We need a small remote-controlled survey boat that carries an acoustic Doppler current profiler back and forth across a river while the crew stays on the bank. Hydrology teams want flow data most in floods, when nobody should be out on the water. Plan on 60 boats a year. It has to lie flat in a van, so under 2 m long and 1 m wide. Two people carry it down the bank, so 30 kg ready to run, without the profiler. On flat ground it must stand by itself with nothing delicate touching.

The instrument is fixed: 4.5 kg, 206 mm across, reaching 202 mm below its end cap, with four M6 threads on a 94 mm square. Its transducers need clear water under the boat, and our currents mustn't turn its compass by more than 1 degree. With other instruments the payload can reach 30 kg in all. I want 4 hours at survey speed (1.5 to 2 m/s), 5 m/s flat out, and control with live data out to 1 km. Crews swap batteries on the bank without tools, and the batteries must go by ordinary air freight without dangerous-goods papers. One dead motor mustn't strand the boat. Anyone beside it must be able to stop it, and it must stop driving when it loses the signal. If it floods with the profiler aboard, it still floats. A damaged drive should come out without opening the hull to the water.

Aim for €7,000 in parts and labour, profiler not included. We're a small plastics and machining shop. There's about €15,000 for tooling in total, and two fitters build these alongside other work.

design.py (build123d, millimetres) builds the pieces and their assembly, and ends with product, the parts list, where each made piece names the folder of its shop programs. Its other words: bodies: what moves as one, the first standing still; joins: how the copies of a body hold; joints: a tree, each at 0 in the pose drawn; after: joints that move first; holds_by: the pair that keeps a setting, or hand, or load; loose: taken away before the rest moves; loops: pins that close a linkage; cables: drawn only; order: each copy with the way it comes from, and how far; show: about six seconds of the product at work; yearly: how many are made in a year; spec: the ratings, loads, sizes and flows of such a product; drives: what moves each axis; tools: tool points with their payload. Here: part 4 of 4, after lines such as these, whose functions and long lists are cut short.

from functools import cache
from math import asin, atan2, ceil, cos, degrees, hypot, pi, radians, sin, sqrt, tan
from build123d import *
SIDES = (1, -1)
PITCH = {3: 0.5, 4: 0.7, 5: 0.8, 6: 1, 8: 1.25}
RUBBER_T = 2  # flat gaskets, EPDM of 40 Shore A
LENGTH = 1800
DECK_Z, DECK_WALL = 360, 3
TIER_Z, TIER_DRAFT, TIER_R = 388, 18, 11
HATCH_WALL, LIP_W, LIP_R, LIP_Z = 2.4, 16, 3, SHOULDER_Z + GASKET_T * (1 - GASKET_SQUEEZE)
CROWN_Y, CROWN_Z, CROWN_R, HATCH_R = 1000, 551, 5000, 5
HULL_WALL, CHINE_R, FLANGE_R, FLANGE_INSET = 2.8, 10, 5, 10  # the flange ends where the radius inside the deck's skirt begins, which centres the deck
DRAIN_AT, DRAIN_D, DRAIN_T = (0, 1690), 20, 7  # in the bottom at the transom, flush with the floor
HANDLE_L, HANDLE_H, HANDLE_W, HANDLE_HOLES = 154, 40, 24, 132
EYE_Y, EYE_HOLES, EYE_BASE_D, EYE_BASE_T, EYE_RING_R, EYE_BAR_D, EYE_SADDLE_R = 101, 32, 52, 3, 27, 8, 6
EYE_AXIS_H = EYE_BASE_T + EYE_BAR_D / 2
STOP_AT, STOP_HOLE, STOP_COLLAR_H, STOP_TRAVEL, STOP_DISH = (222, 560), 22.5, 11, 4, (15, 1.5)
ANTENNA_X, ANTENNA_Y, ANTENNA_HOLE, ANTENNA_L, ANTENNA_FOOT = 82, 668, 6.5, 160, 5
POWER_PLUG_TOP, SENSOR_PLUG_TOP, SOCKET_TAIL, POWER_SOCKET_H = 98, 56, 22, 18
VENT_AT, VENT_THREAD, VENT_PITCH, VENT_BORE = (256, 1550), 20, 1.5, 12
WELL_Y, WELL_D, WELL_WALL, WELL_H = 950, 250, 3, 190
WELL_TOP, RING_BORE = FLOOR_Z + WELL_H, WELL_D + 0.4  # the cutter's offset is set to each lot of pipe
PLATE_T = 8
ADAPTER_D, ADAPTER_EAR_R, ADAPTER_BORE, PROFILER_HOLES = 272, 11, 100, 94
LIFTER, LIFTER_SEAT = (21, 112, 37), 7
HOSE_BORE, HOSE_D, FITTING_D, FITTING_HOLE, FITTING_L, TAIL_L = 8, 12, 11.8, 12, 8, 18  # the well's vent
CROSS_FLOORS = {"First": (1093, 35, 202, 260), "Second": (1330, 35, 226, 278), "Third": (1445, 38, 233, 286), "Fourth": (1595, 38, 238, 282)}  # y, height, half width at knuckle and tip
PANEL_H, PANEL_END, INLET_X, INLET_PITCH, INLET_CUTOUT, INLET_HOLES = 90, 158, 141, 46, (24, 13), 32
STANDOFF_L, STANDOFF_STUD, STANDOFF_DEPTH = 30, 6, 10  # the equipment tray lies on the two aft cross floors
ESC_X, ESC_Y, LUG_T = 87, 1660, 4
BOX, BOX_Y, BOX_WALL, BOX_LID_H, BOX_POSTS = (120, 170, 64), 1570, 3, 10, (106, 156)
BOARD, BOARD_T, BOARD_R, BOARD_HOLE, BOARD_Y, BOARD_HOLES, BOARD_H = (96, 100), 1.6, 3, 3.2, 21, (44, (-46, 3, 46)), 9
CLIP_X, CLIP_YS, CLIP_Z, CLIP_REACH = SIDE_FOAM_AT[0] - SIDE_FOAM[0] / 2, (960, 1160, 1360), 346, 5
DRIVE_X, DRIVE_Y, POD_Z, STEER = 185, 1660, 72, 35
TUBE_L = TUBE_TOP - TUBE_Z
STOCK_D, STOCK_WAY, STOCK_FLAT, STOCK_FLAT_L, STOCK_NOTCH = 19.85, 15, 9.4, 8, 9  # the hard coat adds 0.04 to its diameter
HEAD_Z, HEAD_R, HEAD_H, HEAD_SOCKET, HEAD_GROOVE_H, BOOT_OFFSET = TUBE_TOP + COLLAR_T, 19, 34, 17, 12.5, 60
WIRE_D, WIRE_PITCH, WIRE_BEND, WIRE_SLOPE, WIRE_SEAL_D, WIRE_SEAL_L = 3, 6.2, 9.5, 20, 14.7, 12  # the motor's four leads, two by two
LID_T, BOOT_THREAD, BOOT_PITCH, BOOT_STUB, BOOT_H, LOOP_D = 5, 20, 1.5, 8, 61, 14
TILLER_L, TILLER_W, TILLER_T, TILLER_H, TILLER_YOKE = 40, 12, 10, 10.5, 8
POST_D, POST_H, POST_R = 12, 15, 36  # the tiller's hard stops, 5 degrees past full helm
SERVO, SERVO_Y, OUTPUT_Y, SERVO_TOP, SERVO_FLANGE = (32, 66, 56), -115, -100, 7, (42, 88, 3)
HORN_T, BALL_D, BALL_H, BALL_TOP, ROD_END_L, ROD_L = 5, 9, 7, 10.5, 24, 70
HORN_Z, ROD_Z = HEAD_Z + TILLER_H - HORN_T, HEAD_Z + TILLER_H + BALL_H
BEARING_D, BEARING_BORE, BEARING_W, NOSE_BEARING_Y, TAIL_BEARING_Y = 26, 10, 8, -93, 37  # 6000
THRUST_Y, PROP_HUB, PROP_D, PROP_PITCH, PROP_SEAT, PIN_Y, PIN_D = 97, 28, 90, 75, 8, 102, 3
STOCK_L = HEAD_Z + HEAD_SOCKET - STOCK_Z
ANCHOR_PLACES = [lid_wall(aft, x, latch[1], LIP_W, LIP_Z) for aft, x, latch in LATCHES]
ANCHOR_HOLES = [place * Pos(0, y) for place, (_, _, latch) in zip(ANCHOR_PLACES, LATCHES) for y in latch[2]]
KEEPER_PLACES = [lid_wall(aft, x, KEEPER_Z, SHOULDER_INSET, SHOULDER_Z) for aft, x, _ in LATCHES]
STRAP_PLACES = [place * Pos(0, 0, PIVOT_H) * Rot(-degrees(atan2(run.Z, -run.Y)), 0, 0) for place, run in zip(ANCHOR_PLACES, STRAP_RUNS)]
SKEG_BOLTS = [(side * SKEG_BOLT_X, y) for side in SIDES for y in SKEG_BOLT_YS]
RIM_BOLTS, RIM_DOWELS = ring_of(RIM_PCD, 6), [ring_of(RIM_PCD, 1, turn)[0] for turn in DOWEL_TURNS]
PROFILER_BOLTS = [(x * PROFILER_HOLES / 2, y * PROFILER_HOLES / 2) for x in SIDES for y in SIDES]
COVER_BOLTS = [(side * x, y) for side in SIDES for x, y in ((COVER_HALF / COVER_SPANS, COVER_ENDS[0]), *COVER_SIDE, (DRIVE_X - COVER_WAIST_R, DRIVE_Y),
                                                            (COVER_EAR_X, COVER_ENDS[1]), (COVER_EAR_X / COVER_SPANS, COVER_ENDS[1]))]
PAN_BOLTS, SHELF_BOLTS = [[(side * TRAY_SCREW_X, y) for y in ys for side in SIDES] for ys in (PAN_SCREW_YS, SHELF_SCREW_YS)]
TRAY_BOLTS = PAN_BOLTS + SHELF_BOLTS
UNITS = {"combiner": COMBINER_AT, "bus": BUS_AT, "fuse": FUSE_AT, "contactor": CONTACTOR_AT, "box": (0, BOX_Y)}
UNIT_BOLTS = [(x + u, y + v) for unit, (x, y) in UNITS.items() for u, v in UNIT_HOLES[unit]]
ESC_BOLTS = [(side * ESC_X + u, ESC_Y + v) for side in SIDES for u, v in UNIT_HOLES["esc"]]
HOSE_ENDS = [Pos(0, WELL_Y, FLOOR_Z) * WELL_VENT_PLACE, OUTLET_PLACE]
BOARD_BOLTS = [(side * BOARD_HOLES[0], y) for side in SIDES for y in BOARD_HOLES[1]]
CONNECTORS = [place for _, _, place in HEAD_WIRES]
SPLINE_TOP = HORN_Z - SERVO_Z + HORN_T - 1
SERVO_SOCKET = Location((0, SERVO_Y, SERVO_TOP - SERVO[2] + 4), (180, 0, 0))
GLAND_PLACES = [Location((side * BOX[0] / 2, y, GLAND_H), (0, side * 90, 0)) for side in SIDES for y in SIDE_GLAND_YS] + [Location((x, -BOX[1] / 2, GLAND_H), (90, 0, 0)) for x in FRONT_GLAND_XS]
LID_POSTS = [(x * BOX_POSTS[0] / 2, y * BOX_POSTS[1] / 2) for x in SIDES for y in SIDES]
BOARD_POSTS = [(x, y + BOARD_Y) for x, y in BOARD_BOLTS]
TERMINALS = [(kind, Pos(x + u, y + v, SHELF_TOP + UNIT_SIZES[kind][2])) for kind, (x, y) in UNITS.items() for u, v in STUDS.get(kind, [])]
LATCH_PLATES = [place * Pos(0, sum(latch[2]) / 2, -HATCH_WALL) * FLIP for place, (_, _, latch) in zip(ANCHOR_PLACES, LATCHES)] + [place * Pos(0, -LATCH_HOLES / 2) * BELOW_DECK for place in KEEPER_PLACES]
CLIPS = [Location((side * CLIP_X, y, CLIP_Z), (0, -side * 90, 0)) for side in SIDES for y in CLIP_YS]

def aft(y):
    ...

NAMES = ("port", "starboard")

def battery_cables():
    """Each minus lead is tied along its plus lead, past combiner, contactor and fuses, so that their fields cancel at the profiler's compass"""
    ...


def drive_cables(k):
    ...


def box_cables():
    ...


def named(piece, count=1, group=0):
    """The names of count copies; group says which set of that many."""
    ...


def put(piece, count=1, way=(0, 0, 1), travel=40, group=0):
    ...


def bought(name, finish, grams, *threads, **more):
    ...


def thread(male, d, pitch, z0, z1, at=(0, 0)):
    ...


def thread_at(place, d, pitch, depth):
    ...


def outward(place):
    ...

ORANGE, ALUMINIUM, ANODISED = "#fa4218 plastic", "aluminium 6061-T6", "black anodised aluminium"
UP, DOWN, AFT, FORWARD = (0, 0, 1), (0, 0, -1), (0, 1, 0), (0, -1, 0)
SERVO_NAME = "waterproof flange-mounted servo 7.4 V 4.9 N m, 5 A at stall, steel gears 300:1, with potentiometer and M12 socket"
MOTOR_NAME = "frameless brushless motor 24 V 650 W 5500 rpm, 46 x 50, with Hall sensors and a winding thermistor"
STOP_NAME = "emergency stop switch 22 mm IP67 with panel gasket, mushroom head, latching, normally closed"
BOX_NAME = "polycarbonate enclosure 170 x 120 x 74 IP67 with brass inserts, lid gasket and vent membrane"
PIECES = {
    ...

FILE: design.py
    "Well vent fitting": bought(f"skin fitting with hose tail {HOSE_BORE} mm, ABS", "black plastic", 2, material="ABS"),
    "Well vent hose": bought(f"hose {HOSE_BORE} x {HOSE_D}, EPDM", "black rubber", 20, material="rubber EPDM", tube=HOSE_D, flexible=True),
    "Hose clip": bought("ear hose clip 10 to 13 mm, A4", "stainless steel", 2, material="stainless steel 316"),
    "Profiler handle": bought(f"bridge handle {LIFTER[1]} mm, nylon, counterbored for M6 at {PROFILER_HOLES}", "black plastic", 30, material="PA6-GF30"),
    "Tiller stop": bought(f"spacer M5 x {POST_D} x {POST_H}, A4", "stainless steel", 11, material="stainless steel 316"),
    "Tray standoff": bought(f"hexagon standoff M4 x {STANDOFF_L}, male and female, aluminium", "anodised aluminium", 3.5, thread(True, 4, PITCH[4], 0, -STANDOFF_STUD),
                            thread(False, 4, PITCH[4], STANDOFF_L, STANDOFF_L - STANDOFF_DEPTH), material=ALUMINIUM),
    "Vent gasket": bought(f"flat gasket M{VENT_THREAD} x 34 x {RUBBER_T}, EPDM", "black rubber", 1.4, material="rubber EPDM"),
    "Gland nut": bought("gland lock nut M12 x 1.5", "black plastic", 1, thread(False, 12, 1.5, 0, 5), material="PA6"),
    "Cable clip": bought("self-adhesive cable clip 28 x 20", "black plastic", 2, material="PA6"),
    "Circlip": bought("circlip DIN 471 10 x 1, stainless", "stainless steel", 0.4, flexible=True, material="stainless spring steel 301"),
    "Rotor key": bought("parallel key DIN 6885 A 4 x 4 x 20, stainless", "stainless steel", 2.4, material="stainless steel 316"),
    "Shaft seal": bought("radial shaft seal 10 x 19 x 7, NBR with stainless spring, greased", "black rubber", 3, material="rubber NBR"),
    "Motor stator": bought(MOTOR_NAME, "copper", 410), "Motor rotor": bought(MOTOR_NAME, "steel", 145),
    "Port propeller": bought(f"propeller {PROP_D} x {PROP_PITCH}, three blades, left hand", "black plastic", 26, material="PA6-GF30"),
    "Starboard propeller": bought(f"propeller {PROP_D} x {PROP_PITCH}, three blades, right hand", "black plastic", 26, material="PA6-GF30"),
    "Steering servo": bought(SERVO_NAME, "black plastic", 200, {**thread_at(SERVO_SOCKET * Pos(0, 0, 14), 12, 1, 9), "male": True}),
    "Servo plug": bought("M12 cable plug, T-coded, 4 poles 12 A", "black plastic", 14, thread(False, 12, 1, 5, 14)),
    "Servo output": bought(SERVO_NAME, "steel", 12, thread(False, 4, 0.7, SPLINE_TOP, SPLINE_TOP - 9)),
    "Servo horn": bought("servo arm 40 mm, 15-tooth spline, aluminium", "anodised aluminium", 8, thread(False, 4, 0.7, 0, HORN_T, (-TILLER_L, 0)), material=ALUMINIUM),
    "Rod end": bought("ball rod end M4, polymer housing, stainless ball", "black plastic", 3, thread_at(aft(ROD_END_L), 4, 0.7, 12), material="PA6-GF30"),
    "Rod end ball": bought("ball rod end M4, polymer housing, stainless ball", "stainless steel", 2.5, material="stainless steel 316"),
    "Lead seal": bought(f"two-lipped wire seal for a bore of {STOCK_WAY} and four leads of {WIRE_D}, EPDM", "black rubber", 2, material="rubber EPDM"),
    "Phase socket": bought("gold bullet socket 4 mm, 50 A and 80 A peak, in an insulating sleeve", "black plastic", 2),
    "Phase plug": bought("gold bullet plug 4 mm, 50 A and 80 A peak, in an insulating sleeve", "black plastic", 2),
    "Hall socket": bought("keyed wire-to-wire socket, 6 poles at 1.25 mm, 1 A", "white plastic", 0.4),
    "Hall plug": bought("keyed wire-to-wire plug, 6 poles at 1.25 mm, 1 A", "white plastic", 0.2),
    "Cable boot": bought("cable gland M20 x 1.5 with O-ring and bend protector, IP68", "black plastic", 20, thread(True, BOOT_THREAD, BOOT_PITCH, 0, -BOOT_STUB), material="PA6"),
    "Handle": bought("bridge handle 154 mm, nylon, M6 brass bosses at 132", "black plastic", 78, *[thread(False, 6, 1, 0, 13, (0, way * HANDLE_HOLES / 2)) for way in SIDES], material="PA6-GF30"),
    "Bow eye base": bought("folding pad eye 52 mm, polished 316", "chrome", 85, material="stainless steel 316"),
    "Bow ring": bought("folding pad eye 52 mm, polished 316", "chrome", 55, material="stainless steel 316"),
    "Emergency stop button": bought(STOP_NAME, "dark grey plastic", 35, thread(True, 22, 1, 0, -14)), "Emergency stop mushroom": bought(STOP_NAME, "#a01018 plastic", 18),
    "Stop button nut": bought("panel nut M22 x 1", "black plastic", 2, thread(False, 22, 1, 0, 5), material="PA6"),
    "Antenna socket": bought("SMA bulkhead jack with O-ring", "nickel", 7, thread(True, 6.35, 0.706, 0, -9), thread(True, 6.35, 0.706, ANTENNA_FOOT, ANTENNA_FOOT + 7)),
    "Antenna nut": bought("panel nut 1/4-36", "nickel", 1, thread(False, 6.35, 0.706, 0, 2.5)),
    "Control antenna": bought("whip antenna 2.4 GHz, SMA", "black plastic", 18, thread(False, 6.35, 0.706, 0, 8)),
    "Data antenna": bought("whip antenna 900 MHz, SMA", "black plastic", 18, thread(False, 6.35, 0.706, 0, 8)),
    "Motor socket": bought("keyed panel socket with gasket, 3 poles 60 A, IP68", "black plastic", 34, thread(True, 20, 1.5, 0, -12), thread(True, 21, 1.5, POWER_SOCKET_H + 5, POWER_SOCKET_H + 18)),
    "Motor plug": bought("keyed cable plug, 3 poles 60 A, IP68", "#2c303a plastic", 48, thread(False, 21, 1.5, 5, 18)),
    "Panel nut M20": bought("panel nut M20 x 1.5", "black plastic", 2, thread(False, 20, 1.5, 0, 5), material="PA6"),
    "Sensor socket": bought("M12 panel socket with O-ring, A-coded, 8 poles", "nickel", 18, thread(True, 16, 1.5, 0, -12), thread(True, 12, 1, 5, 14)),
    "Sensor plug": bought("M12 cable plug, A-coded, 8 poles", "yellow plastic", 14, thread(False, 12, 1, 5, 14)),
    "Panel nut M16": bought("panel nut M16 x 1.5", "black plastic", 1, thread(False, 16, 1.5, 0, 4), material="PA6"),
    "Front latch anchor": bought("rubber T-handle draw latch, short, 80 N", "black plastic", 8, material="PA6-GF30"),
    "Front latch strap": bought("rubber T-handle draw latch, short, 80 N", "black rubber", 26, material="rubber EPDM"),
    "Aft latch anchor": bought("rubber T-handle draw latch, long, 80 N", "black plastic", 10, material="PA6-GF30"),
    "Aft latch strap": bought("rubber T-handle draw latch, long, 80 N", "black rubber", 28, material="rubber EPDM"),
    "Latch keeper": bought("keeper knob for draw latch", "black plastic", 3, material="PA6-GF30"),
    "Drain socket": bought("garboard drain socket, ABS", "black plastic", 4, thread(False, 14, 1.5, DRAIN_T, -HULL_WALL), material="ABS"),
    "Drain plug": bought("garboard drain plug M14 with O-ring, nylon", "black plastic", 4, thread(True, 14, 1.5, DRAIN_T, -2), material="PA6"),
    "Current profiler": bought("acoustic Doppler current profiler 1200 kHz with compass, 12 V 3 W", "#d8dce0 plastic", 4500, *[thread(False, 6, 1, 0, -12, at) for at in PROFILER_BOLTS]),
    "Battery pack": bought("NiMH battery pack 24 V 10 Ah with 40 A fuse and thermistor", "#2a5caa plastic", 3350),
    "Battery strap": bought("hook-and-loop strap 25 mm", "black fabric", 16, material="fabric", flexible=True),
    "Battery inlet": bought("XT90E keyed panel connector 90 A", "yellow plastic", 12, *[thread(False, 3, 0.5, 0, 4, (side * INLET_HOLES / 2, 0)) for side in SIDES]),
    "Battery plug": bought("XT90 keyed cable plug 90 A", "yellow plastic", 9),
    "Diode combiner": bought("battery combiner, 3 x 60 A ideal diodes (MOSFET, 1.5 milliohm), potted", "anodised aluminium", 125),
    "Negative bus bar": bought("bus bar 150 A, six studs", "black plastic", 80),
    "Fuse block": bought("covered fuse block 32 V 150 A, with two MIDI fuses 40 A and a blade fuse 5 A", "black plastic", 75),
    "Contactor": bought("sealed DC contactor 150 A, coil 24 V 0.15 A", "dark grey plastic", 190),
    "Terminal boot": bought("insulating boot for M6 stud terminals, EPDM", "black rubber", 1.5, material="rubber EPDM"),
    "Speed controller": bought("sensored brushless speed controller 24 V 60 A with programmable current limit, thermal cut-back for itself and the motor, moulded-in leads and a cooling base, "
                               "reversible, no regenerative braking, potted IP67", "anodised aluminium", 150),
    "Electronics box": bought(BOX_NAME, "light grey plastic", 215, *[thread(False, 4, 0.7, BOX[2], BOX[2] - 10, at) for at in LID_POSTS],
                              *[thread(False, 3, 0.5, BOARD_H, BOARD_H - 6, at) for at in BOARD_POSTS], material="PC"),
    "Electronics box lid": bought(BOX_NAME, "clear", 88, material="PC"),
    "Radio receiver": bought("radio control receiver 2.4 GHz with telemetry, 5 V 0.1 A", "black plastic", 14),
    "Radio modem": bought("radio modem 900 MHz RS-232, 12 V 0.4 A", "anodised aluminium", 45),
    "Bilge water sensor": bought("bilge water sensor, two electrodes", "black plastic", 10),
}

TURNING = {"Steering shaft": 1, "Steering head": 1, "Head O-ring": 1, "Shaft set screw with thread lock": 1, "Tiller": 1, "Tiller screw with thread lock": 2,
           "Lead seal": 1, "Phase socket": 3, "Phase plug": 3, "Hall socket": 1, "Hall plug": 1, "Lead guard": 1,
           "Head gasket": 1, "Head lid": 1, "Head lid screw": 4, "Cable boot": 1, "Strut": 1, "Strut screw": 2, "Socket O-ring": 1, "Pod fin": 1, "Fin screw with thread lock": 2,
           "Pod body": 1, "Motor stator": 1, "Pod nose": 1, "Nose O-ring": 1, "Nose screw": 3, "Tail cap": 1, "Tail O-ring": 1, "Tail screw": 3, "Shaft seal": 2, "Bearing outer ring": 2}
SPINNING = {"Bearing inner ring": 2, "Propeller shaft": 1, "Rotor key": 1, "Motor rotor": 1, "Circlip": 1, "Thrust washer": 1, "Drive pin": 1, "Propeller washer": 1, "Propeller nut": 1}
STRAPS = named("Front latch strap", 2) + named("Aft latch strap", 2)
ANCHORS = named("Front latch anchor", 2) + named("Aft latch anchor", 2)
LATCH_NAMES = [f"{end} {name} latch" for end in ("front", "aft") for name in NAMES]
STUDDED = {"combiner": "Diode combiner-1", "bus": "Negative bus bar-1", "fuse": "Fuse block-1", "contactor": "Contactor-1"}


def drive_bodies(k):
    name, all_of = NAMES[k], lambda counts: [copy for piece, count in counts.items() for copy in named(piece, count, k)]
    ball = lambda end: [f"Rod end ball-{2 * k + end}", f"Rod end screw with thread lock-{2 * k + end}"]
    return {name + " drive": all_of(TURNING) + ball(1), name + " propeller": all_of(SPINNING) + named(name.capitalize() + " propeller"),
            name + " horn": all_of({"Servo output": 1, "Servo horn": 1, "Horn screw with thread lock": 1}) + ball(2), name + " rod": all_of({"Rod end": 2, "Push rod": 1, "Rod nut": 2})}


def drive_joints(k):
    name, x, swing = NAMES[k], SIDES[k] * DRIVE_X, [-STEER, STEER]
    return [{"name": name + " steering", "type": "hinge", "on": "hull", "moves": name + " drive", "at": [x, DRIVE_Y, HEAD_Z], "axis": UP, "range": swing},
            {"name": name + " propeller", "type": "hinge", "on": name + " drive", "moves": name + " propeller", "at": [x, DRIVE_Y + TAIL_BEARING_Y, POD_Z], "axis": [0, SIDES[k], 0]},
            {"name": name + " rod", "type": "hinge", "on": name + " drive", "moves": name + " rod", "at": [x - TILLER_L, DRIVE_Y, ROD_Z], "axis": UP},  # ball joints that work in one plane
            {"name": name + " horn", "type": "hinge", "on": "hull", "moves": name + " horn", "at": [x, DRIVE_Y + OUTPUT_Y, HORN_Z], "axis": UP}]


def connector_pairs(k):
    return [pair for kind, count in (("Phase", 3), ("Hall", 1)) for pair in zip(named(kind + " socket", count, k), named(kind + " plug", count, k))]


def drive_joins(k):
    one, two = (lambda piece: f"{piece}-{k + 1}"), (lambda piece: named(piece, 2, k))
    bedded = [[one("Tube flange"), "Hull-1", "glue"], [f"{NAMES[k].capitalize()} skeg-1", "Hull-1", "glue"], [one("Steering plate"), "Deck-1", "glue"]]  # bolted down on marine sealant
    return [*bedded, [one("Stern doubler"), "Hull-1", "glue"], [one("Steering tube"), one("Tube flange"), "glue"], [one("Steering tube"), one("Steering plate"), "glue"],
            [one("Steering shaft"), one("Strut"), "glue"], [one("Motor stator"), one("Pod body"), "glue"], [one("Motor rotor"), one("Propeller shaft"), "glue"],
            [one("Lead guard"), one("Pod body"), "glue"], [one("Lead seal"), one("Steering shaft"), "press"], *[[plug, socket, "press"] for socket, plug in connector_pairs(k)],
            *[[copy, one(seat), "press"] for piece, seat in (("Steering bush", "Steering tube"), ("Shaft seal", "Tail cap"), ("Bearing inner ring", "Propeller shaft")) for copy in two(piece)]]


def outdrive_steps(k):
    """One outdrive, built and pressure-tested on the bench."""
    name, one = NAMES[k], lambda piece, way=UP, travel=40, count=1: put(piece, count, way, travel, k)
    bearing = lambda end, way: {"put": [f"Bearing {ring} ring-{2 * k + end}" for ring in ("inner", "outer")], "from": way, "travel": 90}
    ring = lambda piece: {"put": named(piece, 1, k), "in_place": "opened"}  # O-rings are stretched over a spigot or folded into a bore
    return [{"group": name + " rotor", "steps": [one("Propeller shaft"), one("Rotor key"), one("Motor rotor", FORWARD, 80), bearing(1, FORWARD)]},
            {"group": name + " nose", "steps": [one("Pod nose"), ring("Nose O-ring")]},
            {"group": name + " tail", "steps": [one("Tail cap"), put("Shaft seal", 1, FORWARD, 40, 2 * k + 1), put("Shaft seal", 1, FORWARD, 40, 2 * k), ring("Tail O-ring")]},
            {"group": name + " outdrive", "steps": [
                one("Pod body"), one("Lead guard", FORWARD, 125), one("Motor stator", FORWARD, 90), {"put": [f"@{name} rotor"], "from": FORWARD, "travel": 220}, bearing(2, AFT), one("Circlip", AFT, 90),
                {"put": [f"@{name} nose"], "from": FORWARD, "travel": 30}, one("Nose screw", FORWARD, 50, 3), {"put": [f"@{name} tail"], "from": AFT, "travel": 80}, one("Tail screw", AFT, 40, 3),
                one("Socket O-ring"), one("Strut"), one("Strut screw", count=2), one("Steering shaft", travel=50), one("Shaft set screw with thread lock", FORWARD, 20),
                one("Lead seal"), one("Pod fin", DOWN), one("Fin screw with thread lock", DOWN, count=2),
                one("Thrust washer", AFT, 50), one("Drive pin", DOWN, 30), put(name.capitalize() + " propeller", 1, AFT, 50), one("Propeller washer", AFT), one("Propeller nut", AFT)]},
            {"put": [f"@{name} outdrive"], "from": DOWN, "travel": STOCK_L}]


def connector_steps(k):
    """Each pair is mated, colour to colour, above the open head, and laid into it."""
    return [step for (socket, plug), place in zip(connector_pairs(k), CONNECTORS)
            for step in ({"group": socket + " mated", "steps": [{"put": [socket]}, {"put": [plug], "from": outward(place), "travel": 15}]}, {"put": [f"@{socket} mated"], "from": UP, "travel": 30})]


def rod_steps(k):
    name, end = NAMES[k], lambda n, way: {"put": [f"Rod end-{2 * k + n}", f"Rod end ball-{2 * k + n}"], "from": way, "travel": 20}
    return [{"group": name + " rod", "steps": [put("Push rod", group=k), put("Rod nut", 1, AFT, 20, 2 * k), put("Rod nut", 1, FORWARD, 20, 2 * k + 1), end(1, AFT), end(2, FORWARD)]},
            {"put": [f"@{name} rod"], "from": UP, "travel": 50}]


def bush_steps(n, way):
    return [{"group": f"bush {n}", "steps": [put("Steering bush", group=n - 1), {"put": [f"Bush O-ring-{n}"], "in_place": "opened"}]}, {"put": [f"@bush {n}"], "from": way, "travel": 30}]


def along_each(piece, places, sense=1, travel=45):
    return [put(piece, 1, [sense * v for v in outward(place)], travel, k) for k, place in enumerate(places)]


def by_the_stern_opening(piece, count):
    """Onto the underside of each steering plate."""
    return [{"put": named(piece, count, k), "path": [[0, 0, -30], [0, 10, 0], [-140 * side, 0, 0], [0, 0, 240]]} for k, side in enumerate(SIDES)]


def under_the_cover_frame(copy, x):
    """Down through the stern opening, and a step outboard to its place at x."""
    return {"put": [copy], "path": [[0, 0, 90], [-x / 3, 0, 0], [0, 0, 170]]}


DEEP, STARBOARD, SKEGS = 260, (-1, 0, 0), len(SKEG_BOLTS)
ORDER = [
    put("Hull"), put("Bearer", 2, UP, DEEP), put("Bearer insert", len(TRAY_BOLTS)), put("Stern doubler", 2, UP, DEEP),
    *[put(name + " cross floor", 1, UP, DEEP) for name in CROSS_FLOORS], put("Keelson", 1, UP, DEEP),
    put("Port skeg", 1, DOWN), put("Starboard skeg", 1, DOWN), put("Skeg sealing washer", SKEGS, DOWN), put("Skeg screw", SKEGS, DOWN),
    put("Skeg backing plate", SKEGS), put("Skeg washer", SKEGS), put("Skeg nut", SKEGS),
    put("Bilge water sensor", 1, UP, DEEP), put("Drain socket", 1, DOWN), put("Drain plug", 1, DOWN),
    put("Well foot", 1, UP, DEEP), put("Well tube", 1, UP, DEEP), put("Well rim"), put("Rim insert", len(RIM_BOLTS)), put("Rim dowel", 2),
    *along_each("Well vent fitting", HOSE_ENDS), {"put": ["Well vent hose-1"], "in_place": "threaded"}, {"put": named("Hose clip", 2), "along": "Well vent hose-1"},
    put("Tube flange", 2, DOWN), put("Flange nut", 2), put("Cooling plate", 2, UP, DEEP), put("Flange screw", 8), put("Tray standoff", len(SHELF_BOLTS)),
    {"group": "battery tray", "steps": [put("Battery tray"), put("Battery pad"), put("Battery inlet", 3, DOWN, 30), put("Inlet screw", 6)]}, {"put": ["@battery tray"], "from": UP, "travel": DEEP},
    {"group": "equipment tray", "steps": [put("Equipment tray"), put("Clinch nut", len(UNIT_BOLTS), DOWN)]}, {"put": ["@equipment tray"], "from": UP, "travel": DEEP}, put("Tray screw", len(TRAY_BOLTS)),
    put("Keel flotation foam", 1, UP, DEEP), put("Bow flotation foam", 1, UP, DEEP),
    {"group": "deck", "steps": [
        put("Deck"), {"put": ["Bow eye base-1", "Bow ring-1"], "from": UP, "travel": 30}, put("Bow eye screw", 2), put("Bow backing plate", 1, DOWN), put("Bow eye nut", 2, DOWN),
        {"put": ["Emergency stop button-1", "Emergency stop mushroom-1"], "from": UP, "travel": 40}, put("Stop button nut", 1, DOWN), put("Antenna socket", 2), put("Antenna nut", 2, DOWN),
        put("Vent gasket"), put("Vent stack"), put("Vent backing plate", 1, DOWN), put("Panel nut M20", 1, DOWN, group=2), put("Vent cap"),
        *along_each("Latch backing plate", LATCH_PLATES, travel=20)[4:], *along_each("Latch keeper", KEEPER_PLACES), *along_each("Keeper screw", KEEPER_PLACES),
        {"group": "cover frame", "steps": [put("Cover frame"), put("Cover insert", len(COVER_BOLTS))]}, {"put": ["@cover frame"], "from": DOWN, "travel": 50},
        put("Side flotation foam", 2, DOWN, 120), *along_each("Cable clip", CLIPS, travel=20)]},
    {"put": ["@deck"], "from": UP, "travel": 160},
    put("Handle", 4), put("Handle backing plate", 4, DOWN, 20), put("Front handle screw", 4, DOWN), put("Aft handle screw", 4, DOWN),
    # Tubes and plates go into the closed hull, through holes that leave them room; their nuts are reached through the stern opening
    put("Steering tube", 2, UP, TUBE_L + 10), put("Steering plate", 2), put("Plate screw", 8), *by_the_stern_opening("Plate washer", 4), *by_the_stern_opening("Plate nut", 4),
    put("Tiller stop", 4), put("Tiller stop screw", 4), put("Servo gasket", 2), *[{"put": [f"Steering servo-{n}", f"Servo output-{n}"], "from": UP, "travel": 70} for n in (1, 2)],
    put("Servo screw with thread lock", 8), *by_the_stern_opening("Servo plug", 1),

    # Each unit goes in, and comes out, through the stern opening
    {"group": "box", "steps": [put("Electronics box"), *along_each("Box gland", GLAND_PLACES, travel=20), *along_each("Gland nut", GLAND_PLACES, -1, 10), put("Control board", travel=70),
                               put("Board screw", len(BOARD_BOLTS)), {"put": ["Radio receiver-1", "Radio modem-1"], "path": [[0, 0, 15], [0, 10, 0], [0, 0, 55]]}, put("Electronics box lid"), put("Box lid screw", 4)]},
    *[under_the_cover_frame(copy, side * ESC_X) for copy, side in zip(named("Speed controller", 2), SIDES)],
    *[under_the_cover_frame(STUDDED[kind], UNITS[kind][0]) for kind in ("bus", "fuse", "contactor")], put("Diode combiner", 1, UP, DEEP), {"put": ["@box"], "from": UP, "travel": DEEP},
    put("Unit screw", len(UNIT_BOLTS + ESC_BOLTS), UP, DEEP), put("Terminal boot", len(TERMINALS), travel=20),
    {"group": "cover", "steps": [put("Stern cover"), put("Cover gasket", 1, DOWN), put("Motor socket", 2), put("Sensor socket", 2), put("Socket backing plate", 1, DOWN), put("Panel nut M16", 2, DOWN), put("Panel nut M20", 2, DOWN)]},
    *[step for n in range(1, 5) for step in bush_steps(n, DOWN if n % 2 else UP)], *outdrive_steps(0), *outdrive_steps(1),
    *[step for n in (1, 2) for step in ({"group": f"head {n}", "steps": [put("Steering head", group=n - 1), {"put": [f"Head O-ring-{n}"], "in_place": "opened"}]}, {"put": [f"@head {n}"], "from": UP, "travel": 40})],
    put("Tiller", 2, STARBOARD, 20), put("Tiller screw with thread lock", 4, STARBOARD, 20), *connector_steps(0), *connector_steps(1),
    put("Head gasket", 2), put("Head lid", 2), put("Head lid screw", 8), put("Cable boot", 2),
    put("Servo horn", 2), put("Horn screw with thread lock", 2), *rod_steps(0), *rod_steps(1), put("Rod end screw with thread lock", 4),
    # The cover goes on after the steering gear, and so comes off without touching it
    {"put": ["@cover"], "from": UP, "travel": 120}, put("Cover screw", len(COVER_BOLTS)),
    put("Motor plug", 2), put("Sensor plug", 2), put("Control antenna"), put("Data antenna"), put("Hatch gasket"),
    *[put("Battery pack", 1, UP, 340, k) for k in range(3)], {"put": named("Battery strap", 2), "in_place": "threaded"}, put("Battery plug", 3, UP, DEEP),
    put("Well O-ring"), {"group": "profiler", "steps": [put("Profiler adapter"), put("Profiler O-ring", 1, DOWN), put("Current profiler", 1, DOWN, 70), put("Profiler handle", 2), put("Profiler screw", 4)]},
    {"put": ["@profiler"], "from": UP, "travel": 380}, put("Thumb screw", len(RIM_BOLTS)),
    {"group": "hatch", "steps": [put("Hatch"), *along_each("Latch backing plate", LATCH_PLATES, travel=20)[:4]]}, {"put": ["@hatch"], "from": UP, "travel": 40},
    *[{"put": [anchor, strap], "from": outward(place), "travel": 25} for anchor, strap, place in zip(ANCHORS, STRAPS, ANCHOR_PLACES)], *along_each("Latch screw", ANCHOR_HOLES, travel=25),
]


def underway(turns, helm, seconds):
    return {"move": {**{name + " propeller": 360 * turns for name in NAMES}, **{name + " steering": helm for name in NAMES}}, "seconds": seconds, "steady": True}


product = {
    "name": "Remote-controlled survey boat, 1.8 m, twin outdrives",
    "yearly": 60,
    "pieces": PIECES,
    "bodies": {"hull": ["Hull-1"], **drive_bodies(0), **drive_bodies(1), "hatch": ["Hatch-1", *ANCHORS, *named("Latch backing plate", 4), *named("Latch screw", 8)],
               **{name: [strap] for name, strap in zip(LATCH_NAMES, STRAPS)}, "bow ring": ["Bow ring-1"], "stop mushroom": ["Emergency stop mushroom-1"]},
    "joins": [["Deck-1", "Hull-1", "glue"], ["Cover frame-1", "Deck-1", "glue"], ["Hatch gasket-1", "Deck-1", "glue"], ["Cover gasket-1", "Stern cover-1", "glue"],
              *[[copy, "Hull-1", "glue"] for copy in (*named("Bearer", 2), "Keel flotation foam-1", "Well tube-1", "Well foot-1", "Drain socket-1", "Bilge water sensor-1", "Well vent fitting-2")],
              # The framing is bedded in gap-filling methacrylate
              ["Keelson-1", "Hull-1", "glue"], *[[name + " cross floor-1", copy, "glue"] for name in CROSS_FLOORS for copy in ("Hull-1", *named("Bearer", 2))],
              ["Well vent fitting-1", "Well tube-1", "glue"], *[[copy, "Well vent hose-1", how] for piece, how in (("Well vent fitting", "press"), ("Hose clip", "clamp")) for copy in named(piece, 2)],
              ["Bow flotation foam-1", "Keel flotation foam-1", "glue"], *[[copy, "Deck-1", "glue"] for copy in named("Side flotation foam", 2)],
              ["Well foot-1", "Well tube-1", "glue"], ["Well rim-1", "Well tube-1", "glue"], ["Battery pad-1", "Battery tray-1", "glue"],
              ["Radio receiver-1", "Electronics box-1", "glue"], ["Radio modem-1", "Electronics box-1", "glue"],
              *[[copy, ("Hatch-1", "Deck-1")[k // 4], "glue"] for k, copy in enumerate(named("Latch backing plate", 8))],
              *[[copy, f"Side flotation foam-{k // len(CLIP_YS) + 1}", "glue"] for k, copy in enumerate(named("Cable clip", len(CLIPS)))],
              # Bedded, with their screws, in marine sealant
              *[[copy, "Hatch-1", "glue"] for copy in ANCHORS], *[[copy, "Deck-1", "glue"] for copy in ("Bow eye base-1", *named("Latch keeper", 4))],
              # The knurled inserts are melted in, and the clinch nuts swage the sheet
              *[[copy, f"Bearer-{k % 2 + 1}", "press"] for k, copy in enumerate(named("Bearer insert", 8))], *[[copy, "Well rim-1", "press"] for copy in named("Rim insert", len(RIM_BOLTS)) + named("Rim dowel", 2)],
              *[[copy, "Cover frame-1", "press"] for copy in named("Cover insert", len(COVER_BOLTS))],
              *[[copy, "Equipment tray-1", "press"] for copy in named("Clinch nut", len(UNIT_BOLTS))],
              *[[strap, held, "tie"] for strap in named("Battery strap", 2) for held in ("Battery pack-1", "Battery pack-3", "Battery tray-1")],
              *[[f"Terminal boot-{k + 1}", STUDDED[kind], "press"] for k, (kind, _) in enumerate(TERMINALS)],
              # Held by their sprung contacts, and pulled by hand to change the packs
              *[[f"Battery plug-{n}", f"Battery inlet-{n}", "press"] for n in (1, 2, 3)],
              *drive_joins(0), *drive_joins(1)],
    "joints": [*drive_joints(0), *drive_joints(1),
               {"name": "hatch", "type": "slide", "on": "hull", "moves": "hatch", "at": [0, CROWN_Y, LIP_Z], "axis": UP, "range": [0, 80], "loose": True, "after": {name: 60 for name in LATCH_NAMES}},
               # Each rubber strap is first stretched off its keeper, and then swings
               *[{"name": name, "type": "hinge", "on": "hatch", "moves": name, "at": list(place.position), "axis": [-v for v in place.x_axis.direction], "range": [0, 90], "holds_by": [strap, f"Latch keeper-{k + 1}"]}
                 for k, (name, strap, place) in enumerate(zip(LATCH_NAMES, STRAPS, STRAP_PLACES))],
               {"name": "bow ring", "type": "hinge", "on": "hull", "moves": "bow ring", "at": [0, EYE_Y, DECK_Z + EYE_AXIS_H], "axis": [-1, 0, 0], "range": [0, 180], "holds_by": "hand"},
               {"name": "emergency stop", "type": "slide", "on": "hull", "moves": "stop mushroom", "at": [*STOP_AT, TIER_Z], "axis": DOWN, "range": [0, STOP_TRAVEL],
                "holds_by": ["Emergency stop button-1", "Emergency stop mushroom-1"]}],
    "loops": [{"between": [name + " rod", name + " horn"], "at": [side * DRIVE_X - TILLER_L, DRIVE_Y + OUTPUT_Y, ROD_Z], "axis": UP} for side, name in zip(SIDES, NAMES)],
    # Each servo turns its horn, and the rod swings the tiller by the same angle
    "drives": [*[{"joint": name + " steering", "by": [f"Steering servo-{k + 1}", f"Servo output-{k + 1}"], "rated": 3, "peak": 4.9, "speed": 300, "brake": False} for k, name in enumerate(NAMES)],
               *[{"joint": name + " propeller", "by": [f"Motor stator-{k + 1}", f"Motor rotor-{k + 1}"], "rated": 1.1, "peak": 2.2, "speed": 33000, "brake": False} for k, name in enumerate(NAMES)]],
    # The payload is that of the whole boat, taken here as if it all hung in the well
    "tools": [{"on": "Profiler adapter-1", "at": [0, WELL_Y + (ADAPTER_BORE + 30) / 2, WELL_TOP + PLATE_T], "payload_kg": 30}],
    # Supply rails
    #   24 V, 60 A (120 A for 2 s): three packs, each by its own 40 A fuse and XT90 plug -> ideal-diode combiner -> 150 A contactor -> 16 mm2 -> a 40 A fuse for each speed controller; return by the 150 A bus bar
    #   24 V, 5 A: combiner -> 5 A fuse -> control board (series diode and TVS)
    #   7.4 V, 2 x 5 A: a converter on the board for each steering servo;  12 V, 1 A: profiler and modem;  5 V, 0.2 A, from the 12 V: receiver and microcontroller
    # Loads and inputs
    #   each motor, 30 A (60 A peak): speed controller -> cover socket -> plug -> loop -> boot -> three bullet connectors in the head -> three PTFE leads of 3.3 mm2 down the steering shaft
    #     The controller is set to hold the motor's current to 30 A, with 60 A for 2 s in any minute, whatever the throttle or the weed on a blade.
    #     It cuts back from 75 C at its own base or 110 C in the winding, and stops at 10 K more; the fuse backs it up
    #   its Hall sensors and thermistor: yellow six-core lead up the shaft -> Hall socket and plug in the head -> loop -> M12 plug and socket -> speed controller
    #   each servo, with its potentiometer: three-core lead from the board;  each speed controller's command: two-core lead from the board
    #   emergency stop, which is also the main switch: feeds the contactor's coil and the enable of all three converters, so propellers, servos and controller go dead together.
    #     Released, the controller starts disarmed and closes the contactor only on a fresh command; it also opens it when the radio signal is lost. Under 18 V the converters shut off
    #   profiler: 12 V and RS-232 through the board to the modem;  bilge sensor: board input;  antennas: coaxial leads from receiver and modem
    # Plugs on the board, by JST series and pins: supply VH 2, servos VH 3, coil XH 2, stop XH 3, profiler and modem XH 4, speed controllers PH 2, bilge sensor PH 3, receiver PH 4
    "cables": battery_cables() + drive_cables(0) + drive_cables(1) + box_cables(),
    "order": ORDER,
    "show": [underway(3, 0, 1), underway(7, STEER, 1.2), underway(14, -STEER, 2), underway(18, 0, 1.2), underway(16, 0, 0.8)],
    "spec": {"size": [900, LENGTH, None], "grams": 34500, "volts": 24, "watts": 180, "run_hours": 4, "use": "outdoor, wet",
             "loads": [{"on": "Profiler adapter-1", "newtons": 300, "way": DOWN}],
             "flows": [{"of": "air", "bore": 5, **{mouth: [round(v, 1) for v in end.position] for mouth, end in zip(("in", "out"), HOSE_ENDS)}}]},  # the well's vent
}
